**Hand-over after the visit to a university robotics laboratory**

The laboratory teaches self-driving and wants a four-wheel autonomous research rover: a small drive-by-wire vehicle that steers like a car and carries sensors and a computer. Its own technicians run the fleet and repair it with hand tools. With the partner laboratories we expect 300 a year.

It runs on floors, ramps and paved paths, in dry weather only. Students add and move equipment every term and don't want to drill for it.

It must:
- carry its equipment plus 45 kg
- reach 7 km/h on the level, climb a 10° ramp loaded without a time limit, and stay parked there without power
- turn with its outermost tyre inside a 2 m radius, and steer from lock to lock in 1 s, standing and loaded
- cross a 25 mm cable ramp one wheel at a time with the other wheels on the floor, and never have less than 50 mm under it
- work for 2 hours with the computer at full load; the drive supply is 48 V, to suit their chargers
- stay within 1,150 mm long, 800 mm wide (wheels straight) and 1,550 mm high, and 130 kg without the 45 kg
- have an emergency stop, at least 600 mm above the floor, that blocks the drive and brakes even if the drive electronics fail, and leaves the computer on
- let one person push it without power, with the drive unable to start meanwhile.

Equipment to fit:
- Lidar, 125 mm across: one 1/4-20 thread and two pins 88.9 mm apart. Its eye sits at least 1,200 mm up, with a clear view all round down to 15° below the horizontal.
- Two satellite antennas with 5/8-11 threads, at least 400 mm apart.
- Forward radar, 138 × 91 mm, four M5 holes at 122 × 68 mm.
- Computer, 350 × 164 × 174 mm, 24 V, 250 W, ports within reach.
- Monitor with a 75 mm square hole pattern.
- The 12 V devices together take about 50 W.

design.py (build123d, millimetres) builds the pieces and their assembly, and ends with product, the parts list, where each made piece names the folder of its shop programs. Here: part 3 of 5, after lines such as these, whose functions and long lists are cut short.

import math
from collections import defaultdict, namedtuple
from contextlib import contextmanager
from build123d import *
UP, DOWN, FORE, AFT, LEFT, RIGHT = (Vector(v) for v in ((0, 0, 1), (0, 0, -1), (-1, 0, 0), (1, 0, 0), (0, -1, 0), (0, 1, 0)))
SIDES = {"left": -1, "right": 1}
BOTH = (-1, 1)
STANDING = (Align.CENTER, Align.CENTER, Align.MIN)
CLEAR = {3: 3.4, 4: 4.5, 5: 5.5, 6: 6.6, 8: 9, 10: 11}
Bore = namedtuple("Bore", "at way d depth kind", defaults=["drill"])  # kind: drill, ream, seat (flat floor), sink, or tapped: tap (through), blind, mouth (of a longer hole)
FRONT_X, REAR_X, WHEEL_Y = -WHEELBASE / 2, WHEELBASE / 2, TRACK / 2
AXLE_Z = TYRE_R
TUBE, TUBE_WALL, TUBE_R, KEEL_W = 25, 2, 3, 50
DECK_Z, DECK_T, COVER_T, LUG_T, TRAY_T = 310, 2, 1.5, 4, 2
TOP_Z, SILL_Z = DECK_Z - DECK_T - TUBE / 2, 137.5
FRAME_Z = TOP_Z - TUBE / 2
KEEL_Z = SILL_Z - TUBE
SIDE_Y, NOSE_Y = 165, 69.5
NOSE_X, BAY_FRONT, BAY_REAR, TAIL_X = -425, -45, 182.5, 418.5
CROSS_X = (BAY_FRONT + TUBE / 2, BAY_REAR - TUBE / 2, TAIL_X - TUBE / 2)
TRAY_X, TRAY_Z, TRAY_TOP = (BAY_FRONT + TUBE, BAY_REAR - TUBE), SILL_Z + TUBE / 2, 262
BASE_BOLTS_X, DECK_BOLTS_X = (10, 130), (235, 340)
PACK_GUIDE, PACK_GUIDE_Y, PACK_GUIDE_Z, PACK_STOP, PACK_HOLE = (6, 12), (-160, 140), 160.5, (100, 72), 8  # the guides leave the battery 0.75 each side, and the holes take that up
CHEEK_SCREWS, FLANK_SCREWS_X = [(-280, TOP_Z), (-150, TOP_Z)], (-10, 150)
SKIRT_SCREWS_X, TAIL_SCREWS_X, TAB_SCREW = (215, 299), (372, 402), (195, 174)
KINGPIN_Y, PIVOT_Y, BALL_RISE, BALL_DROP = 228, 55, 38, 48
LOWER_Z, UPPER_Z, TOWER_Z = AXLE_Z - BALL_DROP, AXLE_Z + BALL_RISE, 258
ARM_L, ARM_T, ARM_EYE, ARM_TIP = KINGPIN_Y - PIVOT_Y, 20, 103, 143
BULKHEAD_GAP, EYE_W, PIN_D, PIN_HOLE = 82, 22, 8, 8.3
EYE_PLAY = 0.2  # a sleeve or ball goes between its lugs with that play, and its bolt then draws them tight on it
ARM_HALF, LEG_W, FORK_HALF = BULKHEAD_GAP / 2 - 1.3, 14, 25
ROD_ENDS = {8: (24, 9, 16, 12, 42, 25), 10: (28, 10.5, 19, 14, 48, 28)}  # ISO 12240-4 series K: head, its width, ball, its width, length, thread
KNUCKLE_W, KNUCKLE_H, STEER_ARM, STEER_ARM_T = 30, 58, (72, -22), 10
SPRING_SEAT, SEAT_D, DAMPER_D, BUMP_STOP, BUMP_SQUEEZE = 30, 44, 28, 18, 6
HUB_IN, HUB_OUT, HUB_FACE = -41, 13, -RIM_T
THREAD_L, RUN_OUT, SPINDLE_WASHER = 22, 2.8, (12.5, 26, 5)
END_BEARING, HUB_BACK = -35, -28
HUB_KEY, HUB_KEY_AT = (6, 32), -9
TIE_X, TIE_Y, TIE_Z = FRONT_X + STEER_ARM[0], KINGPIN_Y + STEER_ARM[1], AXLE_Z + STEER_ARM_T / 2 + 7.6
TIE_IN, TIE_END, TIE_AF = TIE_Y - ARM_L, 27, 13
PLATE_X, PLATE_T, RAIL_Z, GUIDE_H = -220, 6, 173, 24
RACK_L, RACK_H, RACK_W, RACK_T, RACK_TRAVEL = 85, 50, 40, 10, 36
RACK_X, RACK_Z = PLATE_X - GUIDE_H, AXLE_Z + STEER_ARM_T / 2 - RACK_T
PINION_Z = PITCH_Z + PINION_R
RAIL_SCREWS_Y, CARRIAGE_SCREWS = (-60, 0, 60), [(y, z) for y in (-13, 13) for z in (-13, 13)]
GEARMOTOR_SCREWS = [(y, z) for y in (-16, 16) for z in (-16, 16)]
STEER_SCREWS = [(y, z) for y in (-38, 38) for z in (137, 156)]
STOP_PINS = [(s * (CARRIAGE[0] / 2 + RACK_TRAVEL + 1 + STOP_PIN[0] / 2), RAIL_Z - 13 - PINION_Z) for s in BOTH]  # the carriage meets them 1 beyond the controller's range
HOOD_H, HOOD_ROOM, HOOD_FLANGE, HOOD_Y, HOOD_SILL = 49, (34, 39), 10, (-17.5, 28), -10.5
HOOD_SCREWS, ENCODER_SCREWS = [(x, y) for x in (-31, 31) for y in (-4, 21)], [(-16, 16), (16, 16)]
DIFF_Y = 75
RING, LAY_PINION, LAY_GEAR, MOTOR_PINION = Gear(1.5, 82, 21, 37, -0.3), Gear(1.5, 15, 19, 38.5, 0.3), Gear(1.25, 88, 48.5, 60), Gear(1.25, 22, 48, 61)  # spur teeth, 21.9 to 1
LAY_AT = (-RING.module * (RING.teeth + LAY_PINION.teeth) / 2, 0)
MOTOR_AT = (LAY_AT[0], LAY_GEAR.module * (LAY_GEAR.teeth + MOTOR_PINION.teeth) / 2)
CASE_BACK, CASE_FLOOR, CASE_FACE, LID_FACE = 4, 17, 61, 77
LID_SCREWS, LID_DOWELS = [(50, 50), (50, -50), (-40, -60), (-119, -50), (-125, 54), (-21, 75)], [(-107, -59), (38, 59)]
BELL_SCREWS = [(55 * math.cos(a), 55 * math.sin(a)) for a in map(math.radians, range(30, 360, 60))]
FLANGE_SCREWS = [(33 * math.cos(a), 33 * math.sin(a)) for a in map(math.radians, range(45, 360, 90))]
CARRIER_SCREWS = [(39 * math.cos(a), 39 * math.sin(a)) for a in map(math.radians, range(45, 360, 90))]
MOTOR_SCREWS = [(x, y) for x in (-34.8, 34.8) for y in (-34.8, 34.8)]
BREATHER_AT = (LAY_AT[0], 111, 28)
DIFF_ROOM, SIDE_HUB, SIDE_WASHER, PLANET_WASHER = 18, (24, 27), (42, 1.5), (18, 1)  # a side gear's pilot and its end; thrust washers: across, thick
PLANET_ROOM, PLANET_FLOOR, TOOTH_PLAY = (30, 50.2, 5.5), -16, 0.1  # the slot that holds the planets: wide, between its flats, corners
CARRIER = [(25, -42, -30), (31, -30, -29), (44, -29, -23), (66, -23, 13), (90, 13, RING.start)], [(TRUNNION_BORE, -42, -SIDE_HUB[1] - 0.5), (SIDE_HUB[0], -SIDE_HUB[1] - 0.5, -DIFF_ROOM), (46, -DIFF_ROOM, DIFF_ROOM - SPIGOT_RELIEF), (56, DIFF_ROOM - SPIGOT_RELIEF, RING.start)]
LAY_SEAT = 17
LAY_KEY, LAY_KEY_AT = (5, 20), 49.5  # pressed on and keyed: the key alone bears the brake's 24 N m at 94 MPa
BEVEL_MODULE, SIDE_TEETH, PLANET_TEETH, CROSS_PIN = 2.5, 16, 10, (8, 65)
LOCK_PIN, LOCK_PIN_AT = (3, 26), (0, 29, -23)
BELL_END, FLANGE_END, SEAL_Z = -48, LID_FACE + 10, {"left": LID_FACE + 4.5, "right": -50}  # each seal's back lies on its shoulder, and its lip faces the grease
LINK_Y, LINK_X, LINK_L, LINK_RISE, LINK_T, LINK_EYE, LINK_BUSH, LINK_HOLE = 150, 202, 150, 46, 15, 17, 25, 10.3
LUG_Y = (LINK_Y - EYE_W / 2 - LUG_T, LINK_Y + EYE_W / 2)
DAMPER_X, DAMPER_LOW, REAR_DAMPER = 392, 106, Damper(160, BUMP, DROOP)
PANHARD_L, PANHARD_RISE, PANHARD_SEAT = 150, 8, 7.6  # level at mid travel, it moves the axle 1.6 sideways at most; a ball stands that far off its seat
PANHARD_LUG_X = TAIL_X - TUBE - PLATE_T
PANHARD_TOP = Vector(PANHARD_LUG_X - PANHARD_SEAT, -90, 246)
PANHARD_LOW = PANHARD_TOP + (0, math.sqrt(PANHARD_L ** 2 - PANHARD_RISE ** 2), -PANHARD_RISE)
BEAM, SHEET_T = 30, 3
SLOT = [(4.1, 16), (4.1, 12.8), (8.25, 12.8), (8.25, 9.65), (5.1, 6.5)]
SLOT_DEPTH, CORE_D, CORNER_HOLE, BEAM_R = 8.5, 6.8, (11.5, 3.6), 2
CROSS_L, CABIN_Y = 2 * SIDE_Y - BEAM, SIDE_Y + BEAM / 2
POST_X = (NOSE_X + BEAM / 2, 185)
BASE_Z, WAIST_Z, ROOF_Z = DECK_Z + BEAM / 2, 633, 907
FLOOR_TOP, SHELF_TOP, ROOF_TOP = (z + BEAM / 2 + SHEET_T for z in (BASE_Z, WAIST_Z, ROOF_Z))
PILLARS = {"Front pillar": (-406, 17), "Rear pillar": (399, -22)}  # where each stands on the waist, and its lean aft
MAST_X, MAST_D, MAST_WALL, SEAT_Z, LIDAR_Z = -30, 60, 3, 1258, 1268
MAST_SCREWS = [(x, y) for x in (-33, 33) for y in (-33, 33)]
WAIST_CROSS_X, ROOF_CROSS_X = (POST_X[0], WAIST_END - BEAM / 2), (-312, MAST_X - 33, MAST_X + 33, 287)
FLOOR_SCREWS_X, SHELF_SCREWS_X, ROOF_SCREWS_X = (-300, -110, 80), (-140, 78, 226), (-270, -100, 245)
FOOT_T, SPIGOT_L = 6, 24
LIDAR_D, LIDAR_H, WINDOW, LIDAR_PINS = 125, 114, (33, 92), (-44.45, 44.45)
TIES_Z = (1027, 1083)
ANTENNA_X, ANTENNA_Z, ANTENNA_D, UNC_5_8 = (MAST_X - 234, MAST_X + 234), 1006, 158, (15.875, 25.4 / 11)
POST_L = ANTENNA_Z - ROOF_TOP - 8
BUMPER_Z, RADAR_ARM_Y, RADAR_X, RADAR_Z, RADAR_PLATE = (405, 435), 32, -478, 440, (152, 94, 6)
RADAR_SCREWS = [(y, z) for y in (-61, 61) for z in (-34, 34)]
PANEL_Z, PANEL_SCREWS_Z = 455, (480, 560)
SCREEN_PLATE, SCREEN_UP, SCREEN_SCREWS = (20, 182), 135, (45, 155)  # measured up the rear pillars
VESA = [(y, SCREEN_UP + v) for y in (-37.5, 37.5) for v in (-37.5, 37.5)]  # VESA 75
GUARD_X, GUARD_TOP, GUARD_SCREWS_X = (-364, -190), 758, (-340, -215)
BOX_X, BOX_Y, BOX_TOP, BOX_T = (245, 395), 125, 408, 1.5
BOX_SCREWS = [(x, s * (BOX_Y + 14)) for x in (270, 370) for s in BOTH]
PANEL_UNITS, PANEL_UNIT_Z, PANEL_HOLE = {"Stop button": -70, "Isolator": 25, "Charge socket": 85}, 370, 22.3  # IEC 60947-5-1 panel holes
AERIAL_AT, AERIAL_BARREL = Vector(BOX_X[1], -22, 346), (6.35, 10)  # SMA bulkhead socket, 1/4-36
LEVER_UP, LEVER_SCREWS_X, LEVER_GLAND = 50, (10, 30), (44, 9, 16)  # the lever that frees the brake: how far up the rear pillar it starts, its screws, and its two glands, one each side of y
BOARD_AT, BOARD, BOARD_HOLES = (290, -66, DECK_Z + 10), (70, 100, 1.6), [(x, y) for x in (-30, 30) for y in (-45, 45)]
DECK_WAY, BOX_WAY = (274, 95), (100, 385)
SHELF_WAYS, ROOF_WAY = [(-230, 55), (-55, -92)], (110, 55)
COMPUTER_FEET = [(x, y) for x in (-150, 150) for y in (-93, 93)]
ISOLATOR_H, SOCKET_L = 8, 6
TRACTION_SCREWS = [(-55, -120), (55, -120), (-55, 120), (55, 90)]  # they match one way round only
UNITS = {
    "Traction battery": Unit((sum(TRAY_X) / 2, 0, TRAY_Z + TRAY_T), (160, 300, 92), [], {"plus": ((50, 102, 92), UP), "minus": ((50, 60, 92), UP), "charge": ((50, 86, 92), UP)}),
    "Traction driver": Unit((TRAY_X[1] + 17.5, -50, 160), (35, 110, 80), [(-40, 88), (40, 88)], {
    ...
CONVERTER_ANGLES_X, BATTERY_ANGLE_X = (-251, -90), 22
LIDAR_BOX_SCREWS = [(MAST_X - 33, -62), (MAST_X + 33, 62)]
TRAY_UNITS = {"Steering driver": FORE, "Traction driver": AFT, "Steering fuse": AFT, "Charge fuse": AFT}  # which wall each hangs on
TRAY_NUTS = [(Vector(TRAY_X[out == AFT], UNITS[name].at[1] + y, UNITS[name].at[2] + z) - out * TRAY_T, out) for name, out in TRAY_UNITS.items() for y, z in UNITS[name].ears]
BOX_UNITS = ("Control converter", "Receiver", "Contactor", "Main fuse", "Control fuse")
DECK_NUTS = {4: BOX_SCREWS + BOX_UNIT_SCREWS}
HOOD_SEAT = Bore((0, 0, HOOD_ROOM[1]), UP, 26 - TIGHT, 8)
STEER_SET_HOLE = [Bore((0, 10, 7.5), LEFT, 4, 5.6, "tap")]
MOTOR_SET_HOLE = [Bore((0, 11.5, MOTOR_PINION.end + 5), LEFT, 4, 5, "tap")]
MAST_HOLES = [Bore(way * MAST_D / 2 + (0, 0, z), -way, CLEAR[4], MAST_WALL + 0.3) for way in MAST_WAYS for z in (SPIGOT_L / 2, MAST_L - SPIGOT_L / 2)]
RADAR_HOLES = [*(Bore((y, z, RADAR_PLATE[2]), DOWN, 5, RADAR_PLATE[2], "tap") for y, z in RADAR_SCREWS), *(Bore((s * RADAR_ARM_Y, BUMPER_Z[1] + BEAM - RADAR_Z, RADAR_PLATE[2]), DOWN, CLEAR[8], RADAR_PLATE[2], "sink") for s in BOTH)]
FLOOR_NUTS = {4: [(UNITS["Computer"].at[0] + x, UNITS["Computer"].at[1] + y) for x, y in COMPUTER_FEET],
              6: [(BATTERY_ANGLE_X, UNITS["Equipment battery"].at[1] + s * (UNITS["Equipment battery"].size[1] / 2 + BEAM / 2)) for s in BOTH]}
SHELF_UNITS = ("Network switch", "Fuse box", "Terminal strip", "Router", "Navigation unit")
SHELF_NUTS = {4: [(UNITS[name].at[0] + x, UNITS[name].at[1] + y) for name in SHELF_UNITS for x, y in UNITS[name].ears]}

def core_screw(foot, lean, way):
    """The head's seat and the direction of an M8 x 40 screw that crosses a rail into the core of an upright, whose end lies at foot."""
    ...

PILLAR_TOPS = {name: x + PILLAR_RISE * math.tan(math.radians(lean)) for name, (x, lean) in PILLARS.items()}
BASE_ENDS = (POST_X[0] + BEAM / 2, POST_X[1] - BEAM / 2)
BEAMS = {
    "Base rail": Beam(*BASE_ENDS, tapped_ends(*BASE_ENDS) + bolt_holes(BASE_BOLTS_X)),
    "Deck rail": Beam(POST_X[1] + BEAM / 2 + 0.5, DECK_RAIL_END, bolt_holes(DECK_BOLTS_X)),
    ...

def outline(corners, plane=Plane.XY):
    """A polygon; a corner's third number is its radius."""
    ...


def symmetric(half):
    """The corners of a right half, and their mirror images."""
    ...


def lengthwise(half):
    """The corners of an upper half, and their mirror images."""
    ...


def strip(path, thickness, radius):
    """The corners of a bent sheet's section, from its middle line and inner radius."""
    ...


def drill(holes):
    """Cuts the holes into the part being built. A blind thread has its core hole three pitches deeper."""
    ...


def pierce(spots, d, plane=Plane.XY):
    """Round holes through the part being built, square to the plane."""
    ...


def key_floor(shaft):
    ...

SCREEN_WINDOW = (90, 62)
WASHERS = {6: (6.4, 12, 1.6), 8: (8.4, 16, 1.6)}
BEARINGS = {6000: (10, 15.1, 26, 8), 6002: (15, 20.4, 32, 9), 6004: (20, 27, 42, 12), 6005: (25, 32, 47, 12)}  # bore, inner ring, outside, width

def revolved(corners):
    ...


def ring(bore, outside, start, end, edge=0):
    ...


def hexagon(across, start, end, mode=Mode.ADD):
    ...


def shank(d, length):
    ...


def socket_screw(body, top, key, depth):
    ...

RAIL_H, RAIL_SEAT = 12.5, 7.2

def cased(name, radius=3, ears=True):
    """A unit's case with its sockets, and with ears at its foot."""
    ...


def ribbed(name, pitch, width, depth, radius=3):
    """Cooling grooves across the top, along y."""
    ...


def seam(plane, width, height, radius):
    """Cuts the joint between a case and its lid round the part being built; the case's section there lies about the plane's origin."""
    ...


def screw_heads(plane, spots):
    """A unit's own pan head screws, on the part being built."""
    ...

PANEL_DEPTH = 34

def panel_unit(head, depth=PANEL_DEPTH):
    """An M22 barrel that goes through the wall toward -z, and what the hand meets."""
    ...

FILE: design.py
def make_aerial():
    """The receiver's rubber whip on its bulkhead socket"""
    r, depth = AERIAL_BARREL[0] / 2, AERIAL_BARREL[1]
    return revolved([(0, -depth), (r, -depth), (r, 0), (5, 0), (5, 18), (4, 22), (3, 70, 2), (0, 70)])


def make_aerial_nut():
    with BuildPart() as nut:
        hexagon(8, 0, 2.5)
        pierce([(0, 0)], AERIAL_BARREL[0])
    return nut.part


def make_isolator():
    with BuildPart() as switch:
        add(panel_unit([(17, 0), (17, 5), (11, 7), (0, 7)]))
        extrude(outline(lengthwise([(-18, 4, 3), (18, 4, 3)]), Plane.XY.offset(6)), 16)
    return switch.part


def make_charge_socket():
    return panel_unit([(15, 0), (15, 3), (13, 3), (13, 14, 2), (0, 14)])


def make_panel_nut():
    with BuildPart() as nut:
        hexagon(26, 0, 4)
        pierce([(0, 0)], 22)
    return nut.part


PORT_FIELD = (-46, 128, 178, 60)  # on the computer's left face: x, z, wide, high
CARD_SLOTS = [(x, 50, 13, 78) for x in (72, 93, 114, 135)]


def make_computer():
    """The left face has the ports above, vents below and beside them, and the card slots at the rear."""
    (length, width, height), face = UNITS["Computer"].size, Plane.XZ.offset(UNITS["Computer"].size[1] / 2)
    with BuildPart() as case:
        add(cased("Computer", 2))
        for x, y in COMPUTER_FEET:
            with Locations((x, y)):
                Box(24, 24, 2, align=STANDING)
                Cylinder(CLEAR[4] / 2, 2, align=STANDING, mode=Mode.SUBTRACT)
        with BuildSketch(face):
            for x, z, high in [*((x, 52, 50) for x in range(-148, 40, 43)), (84, 130, 52), (124, 130, 52)]:
                with Locations((x, z)), GridLocations(7, 0, 5, 1):
                    Rectangle(4, high)
        extrude(amount=-3, mode=Mode.SUBTRACT)
        extrude(face * port_plan(), 2, dir=RIGHT, mode=Mode.SUBTRACT)
        with BuildSketch(face.offset(-2)):
            with Locations(*(point[::2] for point, way in UNITS["Computer"].sockets.values() if way == LEFT)):
                Circle(4.5)
        extrude(amount=2)
        seam(Plane.XY.offset(height - 6), length, width, 2)
        screw_heads(face, [(s * (length / 2 - 14), z) for s in BOTH for z in (14, 108, height - 18)])
    return case.part


def port_plan():
    with BuildSketch() as plan:
        with Locations(PORT_FIELD[:2]):
            RectangleRounded(*PORT_FIELD[2:], 10)
        with Locations((103.5, 92)):
            Rectangle(90, 9)
        for x, z, wide, high in CARD_SLOTS:
            with Locations((x, z)):
                Rectangle(wide, high)
        with Locations((40, 92)):
            Rectangle(40, 1.5)
        with Locations((22, 96)):
            Rectangle(2, 9)
    return plan.sketch


def make_port_panel():
    """The computer's black port field and card brackets."""
    face = Plane.XZ.offset(UNITS["Computer"].size[1] / 2)
    with BuildPart() as panel:
        extrude(face * port_plan(), 2, dir=RIGHT)
        with BuildSketch(face):
            with Locations((PORT_FIELD[0] + 14, PORT_FIELD[1] + 10)), GridLocations(22, 17, 6, 2):
                Rectangle(14, 7)
        extrude(amount=-1.5, mode=Mode.SUBTRACT)
        pierce([point[::2] for point, way in UNITS["Computer"].sockets.values() if way == LEFT], 9.2, Plane.XZ)
    return panel.part


STRAP_W, STRAP_LOW = 24, 54


def make_equipment_battery():
    """A moulded case with stout corners and ribbed flanks; its lid is at the rear, with two catches and a row of grip ribs."""
    unit = UNITS["Equipment battery"]
    length, width, height = unit.size
    with BuildPart() as case:
        Box(*unit.size, align=STANDING)
        fillet(case.edges().filter_by(Axis.Z) + case.edges().group_by(Axis.Z)[-1], 12)
        seam(Plane((length / 2 - 30, 0, height / 2), x_dir=RIGHT, z_dir=AFT), width, height, 12)
        with Locations(*((x, s * width / 2, 54) for x in (-52, 42) for s in BOTH)):
            Box(8, 5, height - 68, align=STANDING)
        with Locations((length / 2 - 46, 40, height)), GridLocations(0, 22, 1, 4):
            Box(20, 6, 3)
        with Locations((8, -width / 2, 14), (8, width / 2, 14)):
            Box(66, 5, 34, align=STANDING, mode=Mode.SUBTRACT)
        with Locations((-length / 2, 0, 14)):
            Box(5, width - 80, height - 40, align=STANDING, mode=Mode.SUBTRACT)
        with Locations((length / 2, -70, 50), (length / 2, 70, 50)):
            Box(12, 36, 34, align=STANDING)
        with Locations(Plane(unit.sockets["out"][0], z_dir=RIGHT)):
            Cylinder(7, SOCKET_L, align=STANDING)
        drill([Bore((0, s * width / 2, STRAP_LOW + 12), LEFT * s, 8, 5) for s in BOTH])
        drill([Bore((BATTERY_ANGLE_X - unit.at[0], s * width / 2, BEAM / 2), LEFT * s, 6, 10) for s in BOTH])
    return case.part


def make_battery_strap():
    _, width, height = UNITS["Equipment battery"].size
    with BuildPart() as strap:
        extrude(outline(strip(symmetric([(width / 2 + 1.5, STRAP_LOW), (width / 2 + 1.5, height + 1.5)]), 3, 12), Plane.YZ), STRAP_W / 2, both=True)
        with Locations((0, 0, height + 3)):
            Box(STRAP_W + 6, 90, 7, align=STANDING)
        with Locations(*(Plane((0, s * width / 2, STRAP_LOW + 12), z_dir=LEFT * s) for s in BOTH)):
            Cylinder(4, 5, align=STANDING)
    return strap.part


def make_converter():
    unit = UNITS["Converter"]
    with BuildPart() as case:
        add(cased("Converter", 2))
        with Locations(*((0, y, unit.size[2]) for y in (-24, -16, 16, 24))):
            Box(unit.size[0] - 12, 4, 8, mode=Mode.SUBTRACT)
        drill([Bore((x - unit.at[0], -unit.size[1] / 2, BEAM / 2), RIGHT, 6, 10) for x in CONVERTER_ANGLES_X])
    return case.part


def make_network_switch():
    return cased("Network switch")


def make_fuse_box():
    length, width, height = UNITS["Fuse box"].size
    with BuildPart() as box:
        add(cased("Fuse box", 6))
        seam(Plane.XY.offset(height - 14), length, width, 6)
    return box.part


def make_terminal_strip():
    unit = UNITS["Terminal strip"]
    with BuildPart() as block:
        add(cased("Terminal strip", 2))
        with Locations((0, 0, unit.size[2])), GridLocations(16, 12, 2, 13):
            Cylinder(3, 8, mode=Mode.SUBTRACT)
    return block.part


def make_router():
    """Its two aerials stand out on the right"""
    _, width, height = UNITS["Router"].size
    with BuildPart() as router:
        add(ribbed("Router", 16, 6, 3, 6))
        with Locations(*(Plane((x, width / 2, 30), z_dir=RIGHT) for x in (-30, 40))):
            Cone(4.5, 3.5, 50, align=STANDING)
        screw_heads(Plane.XY.offset(height), [(x, s * (width / 2 - 6)) for x in (-64, 0, 64) for s in BOTH])
    return router.part


def make_navigation_unit():
    """Ribbed above; its left end has a sunk field and two capped sockets."""
    _, width, _ = UNITS["Navigation unit"].size
    with BuildPart() as case:
        add(ribbed("Navigation unit", 21, 11, 8, 8))
        with Locations((30, -width / 2, 44)):
            Box(54, 4, 16, mode=Mode.SUBTRACT)
        with Locations(*(Plane((x, -width / 2, 20), z_dir=LEFT) for x in (12, 48))):
            Cylinder(9, 8, align=STANDING)
    return case.part


def make_lidar_box():
    unit = UNITS["Lidar box"]
    with BuildPart() as box:
        add(cased("Lidar box"))
        for x, y in LIDAR_BOX_SCREWS:
            with Locations((x - unit.at[0], y, unit.size[2] - SHEET_T)):
                Box(24, 26, SHEET_T, align=STANDING)
                Cylinder(CLEAR[6] / 2, SHEET_T, align=STANDING, mode=Mode.SUBTRACT)
    return box.part


SCREEN_SOCKETS = [(SCREEN_WINDOW[0] + s * 12, SCREEN_WINDOW[1]) for s in BOTH]

def make_monitor():
    """z = 0 is its back, in the screen plate's frame. 13 inch, facing aft"""
    with BuildPart() as monitor:
        with BuildSketch():
            with Locations((0, SCREEN_UP + 4)):
                RectangleRounded(306, 196, 6)
        extrude(amount=18)
        with Locations((0, SCREEN_UP + 6, 18)):
            Box(288, 166, 2, mode=Mode.SUBTRACT)
        with Locations(*((x, y, -SOCKET_L) for x, y in SCREEN_SOCKETS)):
            Cylinder(5, SOCKET_L, align=STANDING)
        drill([Bore((x, y, 0), UP, 4, 9) for x, y in VESA])
    return monitor.part


RADAR_SOCKETS = {"supply": ((-25, 45.5, 11), RIGHT), "can": ((25, -45.5, 11), LEFT)}


def make_radar():
    with BuildPart() as radar:
        with BuildSketch():
            RectangleRounded(138, 91, 8)
        extrude(amount=8)
        with BuildSketch():
            RectangleRounded(108, 91, 6)
        extrude(amount=28)
        chamfer(radar.edges().group_by(Axis.Z)[-1], 3)
        for point, way in RADAR_SOCKETS.values():
            with Locations(Plane(point, z_dir=way)):
                Cylinder(6, SOCKET_L, align=STANDING)
        pierce(RADAR_SCREWS, CLEAR[5])
    return radar.part


LIDAR_SOCKET = (LIDAR_D / 2 + 10, 0, 14)


def make_lidar_base():
    r = LIDAR_D / 2
    with BuildPart() as base:
        revolve(outline([(0, 0), (r - 1, 0), (r, 1), (r, 20), (r - 1, 20.5), (r, 21), (r, WINDOW[0]), (10.1, WINDOW[0]), (10.1, 18), (0, 18)], Plane.XZ), Axis.Z)
        with Locations(Plane(LIDAR_SOCKET, z_dir=FORE)):
            Cylinder(6, 13, align=STANDING)
        drill([Bore((0, 0, 0), UP, 6.35, 10), *(Bore((0, y, 0), UP, 4.1, 7) for y in LIDAR_PINS)])
    return base.part


def make_lidar_window():
    return ring(LIDAR_D - 7, LIDAR_D - 1, *WINDOW)


def make_lidar_cap():
    return revolved([(0, WINDOW[1]), (LIDAR_D / 2, WINDOW[1]), (LIDAR_D / 2, LIDAR_H - 3, 3), (45, LIDAR_H), (0, LIDAR_H)])


def make_lidar_rotor():
    """The head with its two lenses."""
    with BuildPart() as rotor:
        revolve(outline([(0, 18.1), (10, 18.1), (10, WINDOW[0] + 2), (52, WINDOW[0] + 2), (52, WINDOW[1] - 2), (0, WINDOW[1] - 2)], Plane.XZ), Axis.Z)
        drill([Bore((-54, y, sum(WINDOW) / 2), AFT, 32, 24) for y in (-19, 19)])
    return rotor.part


def make_lidar_screw():
    return socket_screw([*shank(6.35, 19), (4.75, 0), (4.75, 6.35)], 6.35, 4.76, 3.5)


ANTENNA_SOCKET = (-34, 0, 4)


def make_antenna():
    r = ANTENNA_D / 2
    with BuildPart() as antenna:
        with BuildSketch(Plane.XZ):
            with BuildLine():
                Polyline((0, 60), (0, 20), (UNC_5_8[0] / 2, 20), (UNC_5_8[0] / 2, 0), (20, 0), (24, 6), (42, 21), (r - 4, 31), (r, 34), (r, 38))
                Spline((r, 38), (r - 14, 47.5), (40, 55.5), (0, 60), tangents=((-0.5, 1), (-1, 0)))
            make_face()
        revolve(axis=Axis.Z)
        with Locations(ANTENNA_SOCKET):
            Cylinder(5, 16, align=STANDING)
    return antenna.part


# ---- Putting it together: each fit() places one copy on a body and adds its step to the order of assembly
# Screws in tapped holes of steering, axle and hubs are set with medium threadlocker

PLACES, BODIES, JOINS, STEPS, MARKS = defaultdict(list), defaultdict(list, frame=[]), [], [[]], {}


def frame_at(origin, z_dir=UP, x_dir=None):
    return Location(Plane(Vector(origin), x_dir=x_dir, z_dir=z_dir))


def along(place, x, y, z):
    """A direction of a piece's frame, in the product's."""
    return (place * Pos(x, y, z)).position - place.position


def numbers(vector):
    return [round(v, 4) + 0 for v in Vector(vector)]


def copy_of(piece, place, body="frame"):
    PLACES[piece].append(place)
    BODIES[body].append(f"{piece}-{len(PLACES[piece])}")
    return BODIES[body][-1]


def step(names, way, travel, **more):
    STEPS[-1].append({"put": list(names), **({"from": numbers(Vector(way).normalized()), "travel": travel} if way is not None else {}), **more})
    return names


def fit(piece, place, way=None, travel=40, body="frame", **more):
    return step([copy_of(piece, place, body)], way, travel, **more)[0]


@contextmanager
def aside(name, way, travel, **more):
    """What is fitted within is built as a group, which then comes in from that way."""
    STEPS.append([])
    yield
    steps = STEPS.pop()
    STEPS[-1].append({"group": name, "steps": steps})
    step(["@" + name], way, travel, **more)


def join(kind, first, *others):
    JOINS.extend([first, other, kind] for other in others)


def screws(kind, d, length, spots, out, body="frame", lift=None, then=None):
    """Screws whose heads bear at the spots and point out. Where that way is not open, they come in from then, at lift above their seats."""
    names = [copy_of(f"{kind} screw M{d}x{length}", frame_at(spot, out), body) for spot in spots]
    return step(names, None, 0, path=[numbers(out * lift), numbers(then)]) if lift else step(names, out, length + 3)


def spots_on(place, spots, z=0):
    return [(place * Pos(x, y, z)).position for x, y in spots]


def slot_nut(spot, out, slot):
    fit("Slot nut", frame_at(spot, out, slot), out, 12, turn={"at": numbers(spot), "axis": numbers(out), "angle": 90})


def corner_bracket(corner, a, b, slots=None, lengths=(12, 12), side=None):
    """A bracket with its legs along a and b, and a screw in each. slots: how the slot under each leg runs, if not along it; none where the screws find threads."""
    legs = [(Vector(corner) + leg * BEAM / 2, out) for leg, out in ((a, b), (b, a))]
    for leg, slot in zip(legs, (a, b) if slots is None else slots):
        slot_nut(*leg, slot)
    fit("Corner bracket", frame_at(corner, b, a), a + b if side is None else side, 40)
    for (spot, out), length in zip(legs, lengths):
        screws("Button", 6, length, [spot + out * 4], out, **({} if side is None else dict(lift=34, then=side * 60)))


def pivot(grip, length, head, way, body="frame"):
    """A bolt that goes in along way, and its lock nut; they clamp a sleeve or a ball between two lugs."""
    screws("Cap", PIN_D, length, [head], -way, body)
    fit("Lock nut M8", frame_at(Vector(head) + way * grip, way), way, 20, body)


def link_bolt(head, way, body):
    """It clamps a rubber bush's sleeve between two lugs."""
    fit("Link bolt", frame_at(head, -way), -way, 48, body)
    fit("Lock nut M10", frame_at(Vector(head) + way * (EYE_W + 2 * LUG_T), way), way, 16, body)


def nutted(piece, z, nuts, travel):
    """A level sheet whose underside lies at z; its nuts are pressed in from below before it is laid on."""
    with aside(piece.lower(), UP, travel):
        sheet = fit(piece, Pos(0, 0, z))
        join("press", sheet, *step([copy_of(f"Clinch nut M{d}", frame_at((x, y, z), DOWN)) for d, spots in nuts.items() for x, y in spots], DOWN, 8))
    return sheet


def rivet_nuts(tube, s, y, spots):
    join("crimp", tube, *step([copy_of("Rivet nut", frame_at((x, s * (y + TUBE / 2), z), RIGHT * s)) for x, z in spots], RIGHT * s, 14))


def bearing(size, place, way, outer_body, inner_body, travel=16):
    return step([copy_of(f"Bearing {size} outer ring", place, outer_body), copy_of(f"Bearing {size} inner ring", place, inner_body)], way, travel)


def spindle_nut(place, body):
    out = along(place, 0, 0, 1)
    fit("Spindle washer", place, out, 24, body)
    fit("Lock nut M12", place * Pos(0, 0, SPINDLE_WASHER[2]), out, 22, body)


def rod_end(d, place, seat, body, ball_body):
    """A rod end and its lock nut, which lies on the face at seat from the ball."""
    out = along(place, 0, 1, 0)
    fit(f"Thin nut M{d}", frame_at(place.position - out * seat, out), out, 10, body)
    return step([copy_of(f"Rod end M{d}", place, body), copy_of(f"Rod end M{d} ball", place, ball_body)], out, 28)


def damper(name, kind, top, low, pin, carried, way, travel):
    line = (Vector(low) - Vector(top)).normalized()
    upper, lower = frame_at(top, line, pin), frame_at(low, -line, pin)
    with aside(f"{name} damper", way, travel):
        tube, rod, stop, *_ = step([copy_of(f"{kind} damper", upper, f"{name} damper"), copy_of(f"{kind} damper rod", lower, f"{name} damper rod"), copy_of(f"{kind} bump stop", lower, f"{name} damper rod"),
                                    copy_of(f"{kind} damper ball", frame_at(top, pin)), copy_of(f"{kind} damper ball", frame_at(low, pin), carried)], None, 0)
        spring = fit(f"{kind} spring", upper * Pos(0, 0, SPRING_SEAT), -line, 180, f"{name} damper")
        fit("Preload ring", upper, -line, 45, f"{name} damper")
    MARKS[name] = dict(tube=tube, rod=rod, stop=stop, spring=spring, top=Vector(top), low=Vector(low), line=line, pin=pin)


def wheel_frame(x, s):
    return frame_at((x, s * WHEEL_Y, AXLE_Z), RIGHT * s, AFT)


def unit_screws(name, length):
    screws("Button", 4, length, spots_on(Pos(UNITS[name].at), UNITS[name].ears, 2), UP)


def weld_frame():
    across, upright = Rot(0, 0, 90), Rot(0, -90, 0)
    keel = fit("Keel", Pos(0, 0, KEEL_Z))
    lower = [fit("Cross tube", Pos(x, 0, SILL_Z) * across, UP) for x in CROSS_X[:2]]
    join("weld", keel, *lower)
    flipped = {s: Rot(90 - 90 * s, 0, 0) for s in BOTH}
    sills = {s: fit("Sill tube", Pos(0, s * SIDE_Y, SILL_Z) * flipped[s], RIGHT * s) for s in BOTH}
    posts = {s: [fit("Frame post", Pos(x, s * SIDE_Y, (TRAY_Z + FRAME_Z) / 2) * upright, UP) for x in CROSS_X[:2]] for s in BOTH}
    with aside("battery tray", UP, 140):
        tray = fit("Battery tray", Pos(0, 0, TRAY_Z))
        for x, s in zip(TRAY_X, BOTH):
            join("weld", tray, fit("Battery guide", Pos(x - s * (TRAY_T + PACK_GUIDE[0] / 2), 0, PACK_GUIDE_Z) * Rot(0, 90 + 90 * s, 0), LEFT, 330))
        pack = UNITS["Traction battery"]
        join("weld", tray, fit("Battery stop", frame_at(Vector(pack.at) + RIGHT * (pack.size[1] / 2 + LUG_T), LEFT, AFT), UP, 120))
        for spot, out in TRAY_NUTS:
            join("press", tray, fit("Clinch nut M4", frame_at(spot, -out), path=[numbers(-out * 6), [0, 0, 120]]))
    join("weld", tray, *sills.values())
    sides = {s: fit("Side tube", Pos(0, s * SIDE_Y, TOP_Z) * flipped[s], UP) for s in BOTH}
    upper = [fit("Cross tube", Pos(x, 0, TOP_Z) * across, UP) for x in CROSS_X]
    join("weld", upper[2], fit("Panhard lug", frame_at((PANHARD_LUG_X, PANHARD_TOP.Y, PANHARD_TOP.Z), AFT, RIGHT), FORE))
    bulkheads = [fit("Bulkhead", frame_at((FRONT_X + x, 0, 0), AFT, RIGHT), UP) for x in (-BULKHEAD_GAP / 2 - LUG_T, BULKHEAD_GAP / 2)]
    join("weld", keel, *bulkheads, fit("Steering lug", frame_at((PLATE_X + PLATE_T, 0, 0), AFT, RIGHT), UP))
    for s in BOTH:
        join("weld", sills[s], *lower, *posts[s])
        join("weld", sides[s], *upper, *posts[s])
        nose = fit("Nose tube", Pos(0, s * NOSE_Y, TOP_Z) * flipped[s], UP)
        join("weld", nose, upper[0], *bulkheads)
        join("weld", nose, fit("Bolt sleeve", Pos(POST_X[0], s * NOSE_Y, FRAME_Z), UP))
        plates = [frame_at((0, s * (y + LUG_T / 2) + LUG_T / 2, 0), LEFT, AFT) for y in LUG_Y]
        join("weld", fit("Inner link lug", plates[0], AFT), lower[1], upper[1])
        join("weld", fit("Outer link lug", plates[1], AFT), posts[s][1])
        for plate, tube in zip(plates, (upper[2], sides[s])):
            join("weld", fit("Damper lug", plate * Pos(DAMPER_X, DAMPER_LOW + REAR_DAMPER.length), DOWN), tube)
        join("weld", sides[s], *step([copy_of("Bolt sleeve", Pos(x, s * SIDE_Y, FRAME_Z)) for x in BASE_BOLTS_X + DECK_BOLTS_X], UP, 40))
        join("weld", fit("Cover tab", frame_at((BAY_REAR, s * (SIDE_Y + TUBE / 2 - LUG_T), TAB_SCREW[1]), RIGHT * s, AFT), AFT), posts[s][1])
        rivet_nuts(nose, s, NOSE_Y, CHEEK_SCREWS)
        rivet_nuts(sills[s], s, SIDE_Y, [(x, SILL_Z) for x in FLANK_SCREWS_X])
        rivet_nuts(sides[s], s, SIDE_Y, [(x, TOP_Z) for x in FLANK_SCREWS_X + SKIRT_SCREWS_X + TAIL_SCREWS_X])


def fit_drivers():
    for name, out in TRAY_UNITS.items():
        unit = UNITS[name]
        fit(name, Pos(unit.at), out, 60)
        screws("Button", 4, 6, [Vector(unit.at) + (0, y, z) + out * (2 - unit.size[0] / 2) for y, z in unit.ears], out, lift=45, then=DOWN * 180)


STEERING = frame_at((PLATE_X, 0, PINION_Z), FORE, LEFT)


def fit_steering():
    motor, clocked, rail = STEERING * Pos(0, 0, -PLATE_T), Rot(0, 0, -90), STEERING * Pos(0, RAIL_Z - PINION_Z)
    with aside("steering gear", LEFT, 200):
        plate = fit("Steering plate", STEERING)
        _, shaft = step([copy_of("Steering motor", motor), copy_of("Steering shaft", motor * clocked, "steering pinion")], AFT, 60)
        screws("Cap", 4, 12, spots_on(STEERING, GEARMOTOR_SCREWS), FORE)
        fit("Linear rail", rail, FORE, 20)
        screws("Cap", 4, 12, spots_on(rail, [(x, 0) for x in RAIL_SCREWS_Y], RAIL_SEAT), FORE)
        fit("Carriage", rail, LEFT, 105, "rack")
        join("press", plate, *step([copy_of("Stop pin", STEERING * Pos(x, y, -PLATE_T)) for x, y in STOP_PINS], FORE, 24))
        fit("Steering pinion", STEERING * clocked, FORE, 65, "steering pinion")
        screws("Set", 4, 5, [(STEERING * clocked * Pos(STEER_SET_HOLE[0].at)).position], LEFT, "steering pinion")
        fit("Rack", Pos(RACK_X, 0, RACK_Z) * Rot(0, 0, 180), FORE, 45, "rack")
        screws("Cap", 4, 14, spots_on(rail, CARRIAGE_SCREWS, GUIDE_H + RACK_T), FORE, "rack")
        with aside("pinion hood", FORE, 70):
            join("press", fit("Pinion hood", STEERING), bearing(6000, STEERING * Pos(HOOD_SEAT.at), AFT, "frame", "steering pinion", 52)[0])
        screws("Cap", 6, 16, spots_on(STEERING, HOOD_SCREWS, HOOD_FLANGE), FORE)
        _, hub = step([copy_of("Encoder", STEERING * Pos(0, 0, HOOD_H)), copy_of("Encoder hub", STEERING * Pos(0, 0, HOOD_H), "steering pinion")], FORE, 18)
        screws("Cap", 3, 8, spots_on(STEERING, ENCODER_SCREWS, HOOD_H + 2), FORE)
    join("clamp", hub, shaft)  # by the hub's own collar
    screws("Cap", 6, 12, [(PLATE_X + 2 * PLATE_T, y, z) for y, z in STEER_SCREWS], AFT)


def bushed_arm(piece, place, body):
    arm = fit(piece, place, body=body)
    join("press", arm, *(fit("Pivot bush", frame_at(place.position + way * ARM_HALF, way), way, 15, body) for way in (FORE, AFT)))
    fit("Pivot sleeve", frame_at(place.position + FORE * BULKHEAD_GAP / 2, AFT), FORE, BULKHEAD_GAP + 3)
    return arm


def fit_front_corner(side):
    s = SIDES[side]
    out, level = RIGHT * s, lambda x, y, z: frame_at((x, s * y, z), UP * s, AFT)
    knuckle, wheel, pin_x = f"{side} knuckle", f"{side} front wheel", FRONT_X - BULKHEAD_GAP / 2 - LUG_T
    top, low = Vector(FRONT_X, s * PIVOT_Y, TOWER_Z), Vector(FRONT_X, s * (PIVOT_Y + ARM_EYE), LOWER_Z)
    upper, lower, hub, upright = f"{side} upper wishbone", f"{side} lower wishbone", wheel_frame(FRONT_X, s), level(FRONT_X, KINGPIN_Y, AXLE_Z)
    grip, ball = BULKHEAD_GAP + 2 * LUG_T, Pos(FRONT_X, s * KINGPIN_Y, LOWER_Z)
    with aside(upper, out, 140):
        bushed_arm("Wishbone", level(FRONT_X, PIVOT_Y, UPPER_Z), upper)
        rod_end(10, level(FRONT_X, KINGPIN_Y, UPPER_Z), ARM_L - ARM_TIP, upper, knuckle)
    pivot(grip, 110, (pin_x, s * PIVOT_Y, UPPER_Z), AFT)
    damper(f"{side} front", "Front", top, low, AFT, lower, low - top, 130)
    step([copy_of("Damper spacer", frame_at(top + way * (EYE_W - EYE_PLAY) / 2, way)) for way in (FORE, AFT)], out, 60)
    pivot(grip, 110, (pin_x, s * PIVOT_Y, TOWER_Z), AFT)
    with aside(lower, DOWN, 120):
        arm = bushed_arm("Lower wishbone", level(FRONT_X, PIVOT_Y, LOWER_Z), lower)
        join("press", arm, step([copy_of("Ball joint", ball, lower), copy_of("Ball stud", ball, knuckle)], DOWN, 50)[0])
        with aside(knuckle, UP, 20):
            join("weld", fit("Upright", upright, body=knuckle), fit("Steering arm", upright, AFT, 20, knuckle))
            fit("Stub axle", hub, out, 55, knuckle)
            spindle_nut(frame_at(upright.position - out * KNUCKLE_W / 2, -out), knuckle)
    pivot(grip, 110, (pin_x, s * PIVOT_Y, LOWER_Z), AFT)
    pivot(2 * FORK_HALF, 65, low + FORE * FORK_HALF, AFT, lower)
    fit("Ball spacer M10", Pos(upright.position + UP * KNUCKLE_H / 2), out, 35, knuckle)
    screws("Cap", 10, 30, [upright.position + UP * (BALL_RISE + ROD_ENDS[10][3] / 2)], UP, knuckle)
    with aside(f"{side} front hub", out, 80):
        barrel = fit("Front hub", hub, body=wheel)
        inner, _ = bearing(6004, hub * Pos(0, 0, HUB_IN), -out, wheel, knuckle)
        fit("Hub spacer", hub, out, 50, knuckle)
        outer, _ = bearing(6004, hub * Pos(0, 0, HUB_OUT - 12), out, wheel, knuckle)
    join("press", barrel, inner, outer)
    spindle_nut(hub * Pos(0, 0, HUB_OUT), knuckle)
    ends, rod, tie = {"rack": (TIE_X, s * TIE_IN), knuckle: (TIE_X, s * TIE_Y)}, f"{side} tie rod", level(TIE_X, TIE_IN, TIE_Z)
    for body, spot in ends.items():
        fit("Ball spacer M8", Pos(*spot, AXLE_Z + STEER_ARM_T / 2), UP, 10, body)
    with aside(rod, None, 0, path=[[0, 0, 3], numbers(out * 220)]):
        fit("Tie rod", tie * Pos(0, ARM_L / 2) * Rot(0, 0, 90), body=rod)
        rod_end(8, tie * Rot(0, 0, 180), TIE_END, rod, "rack")
        rod_end(8, tie * Pos(0, ARM_L), TIE_END, rod, knuckle)
    for body, spot in ends.items():
        screws("Cap", 8, 25, [(*spot, TIE_Z + ROD_ENDS[8][3] / 2)], UP, body)


AXLE = frame_at((REAR_X, DIFF_Y, AXLE_Z), LEFT, AFT)


def weld_axle_tube(side, end):
    s, axle = SIDES[side], "rear axle"
    first = fit(end, AXLE, body=axle)
    tube = fit(f"{side.capitalize()} axle tube", wheel_frame(REAR_X, s), RIGHT * s, 20, axle)
    join("weld", tube, first, *(fit("Axle bracket", frame_at((REAR_X, s * (y + LUG_T / 2) + LUG_T / 2, AXLE_Z), LEFT, AFT), RIGHT * s, 150, axle) for y in LUG_Y))
    join("press", first, fit("Shaft seal", frame_at((AXLE * Pos(0, 0, SEAL_Z[side])).position, LEFT * s, AFT), LEFT * s, 60, axle))
    return first, tube


def build_differential():
    """Built with the carrier's mouth up. Grease holds each thrust washer on its gear."""
    length, right = CROSS_PIN[1], AXLE * Rot(180, 0, 0)
    with aside("differential", LEFT, 120):
        carrier = fit("Carrier", AXLE, body="carrier")
        fit("Side washer", right * Pos(0, 0, DIFF_ROOM), LEFT, 45, "carrier")
        MARKS["right side gear"] = fit("Side gear", right, LEFT, 55, "right rear wheel")
        for name, s in (("upper", 1), ("lower", -1)):
            with aside(f"{name} planet", LEFT, 40):
                fit("Planet gear", AXLE * Rot(-90 * s, 0, 0), body=f"{name} planet")
                fit("Planet washer", AXLE * Rot(-90 * s, 0, 0) * Pos(0, 0, PLANET_ROOM[1] / 2), UP * s, 5, "carrier")
        fit("Cross pin", frame_at(AXLE.position + DOWN * length / 2, UP, AFT), UP, length + 5, "carrier")
        join("press", carrier, fit("Lock pin", AXLE * Pos(LOCK_PIN_AT) * Pos(0, 0, 1), RIGHT, 30, "carrier"))
        MARKS["left side gear"] = fit("Side gear", AXLE, LEFT, 20, "left rear wheel")
        fit("Side washer", AXLE * Pos(0, 0, DIFF_ROOM), LEFT, 15, "carrier")
        fit("Ring gear", AXLE, LEFT, 15, "carrier")
        screws("Cap", 6, 16, spots_on(AXLE, CARRIER_SCREWS, RING.end - 7), LEFT, "carrier")


def build_axle():
    axle, lay, motor = "rear axle", AXLE * Pos(*LAY_AT) * Rot(0, 0, 180), AXLE * Pos(*MOTOR_AT)
    case, tubes = fit("Gear case", AXLE, body=axle), {}
    with aside("right axle tube", RIGHT, 10):
        bell, tubes["right"] = weld_axle_tube("right", "Axle bell")
        join("press", bell, bearing(6005, AXLE * Pos(0, 0, CARRIER[0][0][1]), LEFT, axle, "carrier", 50)[0])
    screws("Cap", 6, 16, spots_on(AXLE, BELL_SCREWS, CASE_FLOOR - 6), LEFT, axle)
    join("press", case, bearing(6002, lay * Pos(0, 0, CASE_FLOOR - 9), LEFT, axle, "layshaft", 50)[0])
    build_differential()
    with aside("layshaft", LEFT, 70):
        shaft = fit("Layshaft", lay, body="layshaft")
        fit("Key 5x20", lay * frame_at((key_floor(LAY_SEAT), 0, LAY_KEY_AT), AFT, UP), along(lay, 1, 0, 0), 10, "layshaft")
        join("press", shaft, fit("Lay gear", lay, LEFT, 35, "layshaft"))
    for size, place, body in ((6005, AXLE, "carrier"), (6002, lay, "layshaft")):
        _, _, outside, width = BEARINGS[size]
        bearing(size, place * Pos(0, 0, CASE_FACE), LEFT, axle, body)
        fit(f"Wave washer {outside}", place * Pos(0, 0, CASE_FACE + width), LEFT, 5, axle)
    join("press", case, *step([copy_of("Dowel 5x16", AXLE * Pos(x, y, CASE_FACE - 8), axle) for x, y in LID_DOWELS], LEFT, 12))
    with aside("case lid", LEFT, 20):
        fit("Case lid", AXLE, body=axle)
        with aside("left axle tube", LEFT, 10):
            _, tubes["left"] = weld_axle_tube("left", "Tube flange")
        screws("Cap", 6, 16, spots_on(AXLE, FLANGE_SCREWS, CASE_FACE + 6.5), RIGHT, axle)
    screws("Cap", 5, 30, spots_on(AXLE, LID_SCREWS, LID_FACE), LEFT, axle)
    with aside("drive motor", LEFT, 40):
        step([copy_of("Drive motor", motor * Pos(0, 0, LID_FACE), axle), copy_of("Drive rotor", motor * Pos(0, 0, LID_FACE), "drive rotor")], None, 0)
        fit("Motor pinion", motor, RIGHT, 30, "drive rotor")
        screws("Set", 4, 4, [(motor * Pos(0, 11, MOTOR_SET_HOLE[0].at[2])).position], UP, "drive rotor")
    screws("Cap", 5, 20, spots_on(motor, MOTOR_SCREWS, LID_FACE + 8), LEFT, axle)
    fit("Breather", frame_at((AXLE * Pos(BREATHER_AT)).position), UP, 12, axle)
    for side, s in SIDES.items():
        wheel, hub, out = f"{side} rear wheel", wheel_frame(REAR_X, s), RIGHT * s
        fit(f"{side.capitalize()} half shaft", hub, out, 350, wheel)
        join("press", tubes[side], bearing(6004, hub * Pos(0, 0, END_BEARING - 12), out, axle, wheel, 85)[0])
        join("snap", tubes[side], fit("Circlip", hub * Pos(0, 0, END_BEARING + 0.05), out, 75, axle))
        fit("Bearing spacer", hub, out, 75, wheel)
        fit("Key 6x32", hub * frame_at((key_floor(20), 0, HUB_KEY_AT), AFT, UP), AFT, 10, wheel)
        fit("Rear hub", hub, out, 75, wheel)
        spindle_nut(hub * Pos(0, 0, HUB_OUT), wheel)


def fit_rear_suspension():
    with aside("rear axle", DOWN, 220):
        build_axle()
    holders = {0: "frame", LINK_L: "rear axle"}
    for side, s in SIDES.items():
        head_y = s * (LUG_Y[1] + LUG_T)
        for name, way in (("lower", DOWN), ("upper", UP)):
            body, place = f"{side} {name} link", frame_at((LINK_X, s * LINK_Y, AXLE_Z + way.Z * LINK_RISE), LEFT, AFT)
            with aside(body, way, 50):
                link = fit("Rear link", place, body=body)
                for x, holder in holders.items():
                    join("press", link, step([copy_of("Link bush", place * Pos(x, 0), body), copy_of("Link sleeve", place * Pos(x, 0), holder)], LEFT, 22)[0])
            for x, holder in holders.items():
                link_bolt((LINK_X + x, head_y, place.position.Z), LEFT * s, holder)
        eyes = {"frame": DAMPER_LOW + REAR_DAMPER.length, "rear axle": DAMPER_LOW}
        damper(f"{side} rear", "Rear", *((DAMPER_X, s * LINK_Y, z) for z in eyes.values()), RIGHT, "rear axle", AFT, 60)
        for holder, z in eyes.items():
            pivot(EYE_W + 2 * LUG_T, 45, (DAMPER_X, head_y, z), LEFT * s, holder)


def fit_panhard_rod():
    """Each ball lies between two washers, so that a worn rod end cannot leave its bolt."""
    way, half, rod = (PANHARD_LOW - PANHARD_TOP).normalized(), ROD_ENDS[8][3] / 2, "panhard rod"
    top = frame_at(PANHARD_TOP, AFT, way.cross(AFT))
    with aside(rod, UP, 70):
        fit("Panhard rod", top * Pos(0, PANHARD_L / 2) * Rot(0, 0, 90), body=rod)
        rod_end(8, top * Rot(0, 0, 180), TIE_END, rod, "frame")
        rod_end(8, top * Pos(0, PANHARD_L), TIE_END, rod, "rear axle")
    for ball, body, side in ((PANHARD_TOP, "frame", DOWN), (PANHARD_LOW, "rear axle", UP)):
        step([copy_of("Washer M8", frame_at(ball + out * half, out), body) for out in (FORE, AFT)], side, 25)
    screws("Cap", 8, 35, [PANHARD_LOW + AFT * PANHARD_SEAT], AFT, "rear axle")
    pivot(PLATE_T + 2 * PANHARD_SEAT, 35, PANHARD_TOP + AFT * (PANHARD_SEAT + PLATE_T), FORE)


def fit_battery_and_deck():
    fit("Traction battery", Pos(UNITS["Traction battery"].at), LEFT, 340)
    spots = spots_on(Pos(sum(TRAY_X) / 2, 0, TRAY_Z), TRACTION_SCREWS)
    step([copy_of("Washer M6", frame_at(spot, DOWN)) for spot in spots], DOWN, 10)
    screws("Cap", 6, 12, [spot + DOWN * WASHERS[6][2] for spot in spots], DOWN)
    nutted("Deck", DECK_Z - DECK_T, DECK_NUTS, 40)


def fit_black_box():
    board = Pos(BOARD_AT)
    with aside("box base", UP, 20):
        base = fit("Box base", Pos(0, 0, DECK_Z))
        join("press", base, *step([copy_of("Standoff", Pos(BOARD_AT[0] + x, BOARD_AT[1] + y, DECK_Z)) for x, y in BOARD_HOLES], DOWN, 12))
        join("snap", base, fit("Box grommet", frame_at((BOX_X[0] + BOX_T, *BOX_WAY), FORE), FORE, 10))
    join("snap", "Deck-1", fit("Deck grommet", Pos(*DECK_WAY, DECK_Z - DECK_T), UP, 10))
    for name in BOX_UNITS:
        fit(name, Pos(UNITS[name].at), UP, 100)
        unit_screws(name, 8)
    fit("Aerial", frame_at(AERIAL_AT, AFT), AFT, 14)
    fit("Aerial nut", frame_at(AERIAL_AT + FORE * BOX_T, FORE), path=[[-12, 0, 0], [0, 0, 70]])
    for name, y in PANEL_UNITS.items():
        fit(name, frame_at((BOX_X[1], y, PANEL_UNIT_Z), AFT), AFT, PANEL_DEPTH + 3)
        fit("Panel nut", frame_at((BOX_X[1] - BOX_T, y, PANEL_UNIT_Z), FORE), path=[[-PANEL_DEPTH - 3, 0, 0], [0, 0, 60]])
    fit("Controller board", board, UP, 100)
    screws("Button", 3, 6, spots_on(board, BOARD_HOLES, BOARD[2]), UP)
    fit("Box lid", Pos(0, 0, DECK_Z), UP, 100)
    screws("Button", 4, 6, [(x, y, DECK_Z + BOX_T) for x, y in BOX_SCREWS], UP)


def end_screwed(piece, place, name, way, travel):
    """A rail with a button head screw in each end; the heads slide into the slots of the rails that it meets."""
    with aside(name, way, travel):
        fit(piece, place)
        for x, s in zip(BEAMS[piece][:2], BOTH):
            screws("Button", 8, 20, [(place * Pos(x + s * (BEAM / 2 - SLOT[1][1]), 0)).position], along(place, s, 0, 0))


def cross_at(x, z):
    return Pos(x, 0, z) * Rot(0, 0, 90)


def ladder(piece, z, crossings):
    """Two long rails with cross rails between them."""
    fit(piece, Pos(0, -SIDE_Y, z))
    for x in crossings[::-1]:
        end_screwed("Cross rail", cross_at(x, z), f"{piece.lower()} cross {x:.0f}", FORE, x - BEAMS[piece].start + BEAM)
    fit(piece, Pos(0, SIDE_Y, z), FORE, BEAMS[piece].end - crossings[0] + BEAM)


def screwed_sheet(piece, z, places, more=(), nuts=None):
    """A level's sheet, on slot nuts in the long rails; more: further nuts under it."""
    spots = [Vector(x, s * SIDE_Y, z - SHEET_T) for x in places for s in BOTH]
    for spot, slot in [*((spot, AFT) for spot in spots), *more]:
        slot_nut(spot, UP, slot)
    sheet = nutted(piece, z - SHEET_T, nuts, 20) if nuts else fit(piece, Pos(0, 0, z - SHEET_T), UP, 20)
    screws("Button", 6, 10, [spot + UP * SHEET_T for spot in spots], UP)
    return sheet


def fit_lower_cabin():
    for side, s in SIDES.items():
        end_screwed("Base rail", Pos(0, s * SIDE_Y, BASE_Z), f"{side} base rail", UP, 20)
    end_screwed("Nose rail", cross_at(POST_X[0], BASE_Z), "nose rail", UP, 40)
    end_screwed("Cross rail", cross_at(POST_X[1], BASE_Z), "rear base rail", UP, 40)
    step([copy_of("Post", Pos(x, s * SIDE_Y, DECK_Z) * Rot(0, -90, 0)) for x in POST_X for s in BOTH], UP, 40)
    step([copy_of("Deck rail", Pos(0, s * SIDE_Y, BASE_Z)) for s in BOTH], UP, 40)
    bolts = [(x, s * SIDE_Y) for x in BASE_BOLTS_X + DECK_BOLTS_X for s in BOTH] + [(POST_X[0], s * NOSE_Y) for s in BOTH]
    screws("Cap", 6, 40, [(x, y, DECK_Z + BEAM - SLOT_DEPTH) for x, y in bolts], UP)
    for s in BOTH:
        for x, way in zip(BASE_ENDS, (AFT, FORE)):
            corner_bracket((x, s * SIDE_Y, DECK_Z + BEAM), way, UP)
    screwed_sheet("Floor", FLOOR_TOP, FLOOR_SCREWS_X, nuts=FLOOR_NUTS)
    spots = [Vector(BASE_ENDS[0], s * SIDE_Y, z) for s in BOTH for z in PANEL_SCREWS_Z]
    for spot in spots:
        slot_nut(spot, AFT, UP)
    fit("Front panel", frame_at((BASE_ENDS[0], 0, 0), AFT, RIGHT), AFT, 20)
    screws("Button", 6, 10, [spot + AFT * SHEET_T for spot in spots], AFT)
    computer, battery = Pos(UNITS["Computer"].at), UNITS["Equipment battery"]
    step([copy_of("Rubber mount", Pos(spot)) for spot in spots_on(computer, COMPUTER_FEET, -ISOLATOR_H)], UP, 14)
    step([copy_of("Computer", computer), copy_of("Port panel", computer)], UP, 280)
    screws("Button", 4, 6, spots_on(computer, COMPUTER_FEET, 2), UP)
    step([copy_of("Equipment battery", Pos(battery.at)), copy_of("Battery strap", Pos(battery.at))], UP, 280)
    for s in BOTH:
        corner_bracket((BATTERY_ANGLE_X, battery.at[1] + s * battery.size[1] / 2, FLOOR_TOP), RIGHT * s, UP, ())


SCREEN = frame_at((PILLARS["Rear pillar"][0], 0, WAIST_Z + BEAM / 2), AFT, RIGHT) * Rot(PILLARS["Rear pillar"][1], 0, 0) * Pos(0, 0, BEAM / 2)


def fit_shelf():
    fit("Waist rail", Pos(0, -SIDE_Y, WAIST_Z))
    step([copy_of("Waist cross rail", cross_at(x, WAIST_Z)) for x in WAIST_CROSS_X], UP, 40)
    fit("Waist rail", Pos(0, SIDE_Y, WAIST_Z), RIGHT)
    for s in BOTH:
        for x, way in zip(WAIST_CROSS_X, (AFT, FORE)):
            corner_bracket(Vector(x, s * CROSS_L / 2, WAIST_Z) + way * BEAM / 2, way, LEFT * s, side=UP)
    under = [(Vector(x, y, SHELF_TOP - SHEET_T), AFT) for places, y in ((CONVERTER_ANGLES_X, -SIDE_Y), (GUARD_SCREWS_X, SIDE_Y)) for x in places]
    shelf = screwed_sheet("Shelf", SHELF_TOP, SHELF_SCREWS_X, under, SHELF_NUTS)
    join("snap", shelf, *step([copy_of("Sheet grommet", Pos(x, y, SHELF_TOP - SHEET_T)) for x, y in SHELF_WAYS], UP, 10))
    for name in SHELF_UNITS:
        fit(name, Pos(UNITS[name].at), UP, 80)
        unit_screws(name, 8)
    fit("Converter", Pos(UNITS["Converter"].at), UP, 80)
    for x in CONVERTER_ANGLES_X:
        corner_bracket((x, BEAM / 2 - SIDE_Y, SHELF_TOP), LEFT, UP, (), (14, 12))
    fit("Wiring guard", Pos(0, 0, SHELF_TOP), UP, 60)
    screws("Button", 6, 14, [(x, SIDE_Y, SHELF_TOP + SHEET_T) for x in GUARD_SCREWS_X], UP)


def core_screws(x, z, lean, way):
    seat, direction = core_screw((x, 0, z), lean, way)
    screws("Cap", 8, 40, [seat + RIGHT * s * SIDE_Y for s in BOTH], -direction)

def fit_roof():
    for name, (x, lean) in PILLARS.items():
        step([copy_of(name, Pos(x, s * SIDE_Y, WAIST_Z + BEAM / 2) * Rot(0, lean - 90, 0)) for s in BOTH], UP, 20)
        core_screws(x, WAIST_Z + BEAM / 2, lean, 1)
    with aside("roof frame", UP, 60):
        ladder("Roof rail", ROOF_Z, ROOF_CROSS_X)
        spots = [Vector(x, y, ROOF_Z - BEAM / 2) for x, y in LIDAR_BOX_SCREWS]
        for spot in spots:
            slot_nut(spot, DOWN, RIGHT)
        fit("Lidar box", Pos(UNITS["Lidar box"].at), DOWN, 20)
        screws("Button", 6, 10, [spot + DOWN * SHEET_T for spot in spots], DOWN)
    for name, (_, lean) in PILLARS.items():
        core_screws(PILLAR_TOPS[name], ROOF_Z - BEAM / 2, lean, -1)
    roof = screwed_sheet("Roof", ROOF_TOP, ROOF_SCREWS_X, [(Vector(MAST_X + x, y, ROOF_TOP - SHEET_T), RIGHT) for x, y in MAST_SCREWS])
    join("snap", roof, fit("Sheet grommet", Pos(*ROOF_WAY, ROOF_TOP - SHEET_T), UP, 10))
    for x, turn in zip(ANTENNA_X, (0, 180)):
        fit("Antenna foot", Pos(x, 0, ROOF_TOP), UP, 10)
        fit("Antenna post", Pos(x, 0, ANTENNA_Z - POST_L), UP, 10)
        screws("Cap", 8, 25, [(x, 0, ROOF_TOP - SHEET_T)], DOWN, lift=70, then=LEFT * 220)
        fit("Antenna", Pos(x, 0, ANTENNA_Z) * Rot(0, 0, turn), UP, 24)
    spots = spots_on(SCREEN, [(s * SIDE_Y, v) for s in BOTH for v in SCREEN_SCREWS])
    out = along(SCREEN, 0, 0, 1)
    for spot in spots:
        slot_nut(spot, out, along(SCREEN, 0, 1, 0))
    with aside("monitor", out, 30):
        fit("Screen plate", SCREEN)
        fit("Monitor", SCREEN * Pos(0, 0, SHEET_T), out, 12)
        screws("Button", 4, 10, spots_on(SCREEN, VESA), -out)
    screws("Button", 6, 10, [spot + out * SHEET_T for spot in spots], out)


def fit_mast():
    foot, lidar, seat = Pos(MAST_X, 0, ROOF_TOP), Pos(MAST_X, 0, LIDAR_Z), Pos(MAST_X, 0, SEAT_Z)
    fit("Mast foot", foot, UP, 10)
    screws("Button", 6, 16, spots_on(foot, MAST_SCREWS, FOOT_T), UP)
    mast = fit("Mast", foot * Pos(0, 0, FOOT_T), UP, 30)
    with aside("lidar", UP, 30):
        join("press", fit("Lidar seat", seat), *step([copy_of("Dowel 4x16", seat * Pos(0, y)) for y in LIDAR_PINS], UP, 14))
        step([*(copy_of(f"Lidar {part}", lidar) for part in ("base", "window", "cap")), copy_of("Lidar rotor", lidar, "lidar rotor")], UP, 12)
        fit("Lidar screw", frame_at(seat.position, DOWN), DOWN, 45)
    for hole in MAST_HOLES:
        screws("Button", 4, 10, [(foot * Pos(0, 0, FOOT_T) * Pos(hole.at)).position], -hole.way)
    join("tie", mast, *(fit("Cable tie", Pos(MAST_X, 0, z), in_place="tied") for z in TIES_Z))


FRONT_STATION = Pos(NOSE_X - UNITS["Stop station"].size[0] / 2, 0, UNITS["Stop station"].at[2]) * Rot(0, 0, 180)
RELEASE_LEVER = Pos(PILLARS["Rear pillar"][0], -SIDE_Y, WAIST_Z + BEAM / 2) * Rot(0, PILLARS["Rear pillar"][1] - 90, 0) * Rot(90, 0, 0) * Pos(LEVER_UP, 0, BEAM / 2)


def fit_stop_station(place, out):
    unit = UNITS["Stop station"]
    spots = [(place * Pos(-unit.size[0] / 2, y, z)).position for y, z in unit.ears]
    for spot in spots:
        slot_nut(spot, out, RIGHT)
    step([copy_of("Stop station", place), copy_of("Station button", place * Pos(0, 0, unit.size[2]))], out, 20)
    screws("Button", 6, 10, [spot + out * SHEET_T for spot in spots], out)


def fit_release_lever():
    spots = spots_on(RELEASE_LEVER, [(x, 0) for x in LEVER_SCREWS_X])
    for spot in spots:
        slot_nut(spot, LEFT, along(RELEASE_LEVER, 1, 0, 0))
    fit("Release lever", RELEASE_LEVER, LEFT, 20)
    screws("Button", 6, 10, [spot + LEFT * SHEET_T for spot in spots], LEFT)


RADAR = frame_at((RADAR_X, 0, RADAR_Z), FORE, LEFT)


def fit_radar():
    for z, way in zip(BUMPER_Z, (DOWN, UP)):
        fit("Bumper rail", cross_at(NOSE_X - BEAM / 2, z), FORE, 20)
        for s in BOTH:
            corner_bracket((NOSE_X, s * SIDE_Y, z + way.Z * BEAM / 2), FORE, way, (RIGHT, UP))
    for s in BOTH:
        fit("Radar arm", Pos(0, s * RADAR_ARM_Y, BUMPER_Z[1] + BEAM), UP, 20)
        corner_bracket((NOSE_X - BEAM / 2, s * (RADAR_ARM_Y + BEAM / 2), BUMPER_Z[1] + BEAM / 2), RIGHT * s, UP, (RIGHT, AFT))
    fit("Radar plate", RADAR, FORE, 20)
    screws("Countersunk", 8, 20, [(RADAR * Pos(hole.at)).position for hole in RADAR_HOLES if hole.kind == "sink"], FORE)
    fit("Radar", RADAR * Pos(0, 0, RADAR_PLATE[2]), FORE, 20)
    screws("Button", 5, 16, spots_on(RADAR, RADAR_SCREWS, RADAR_PLATE[2] + 8), FORE)
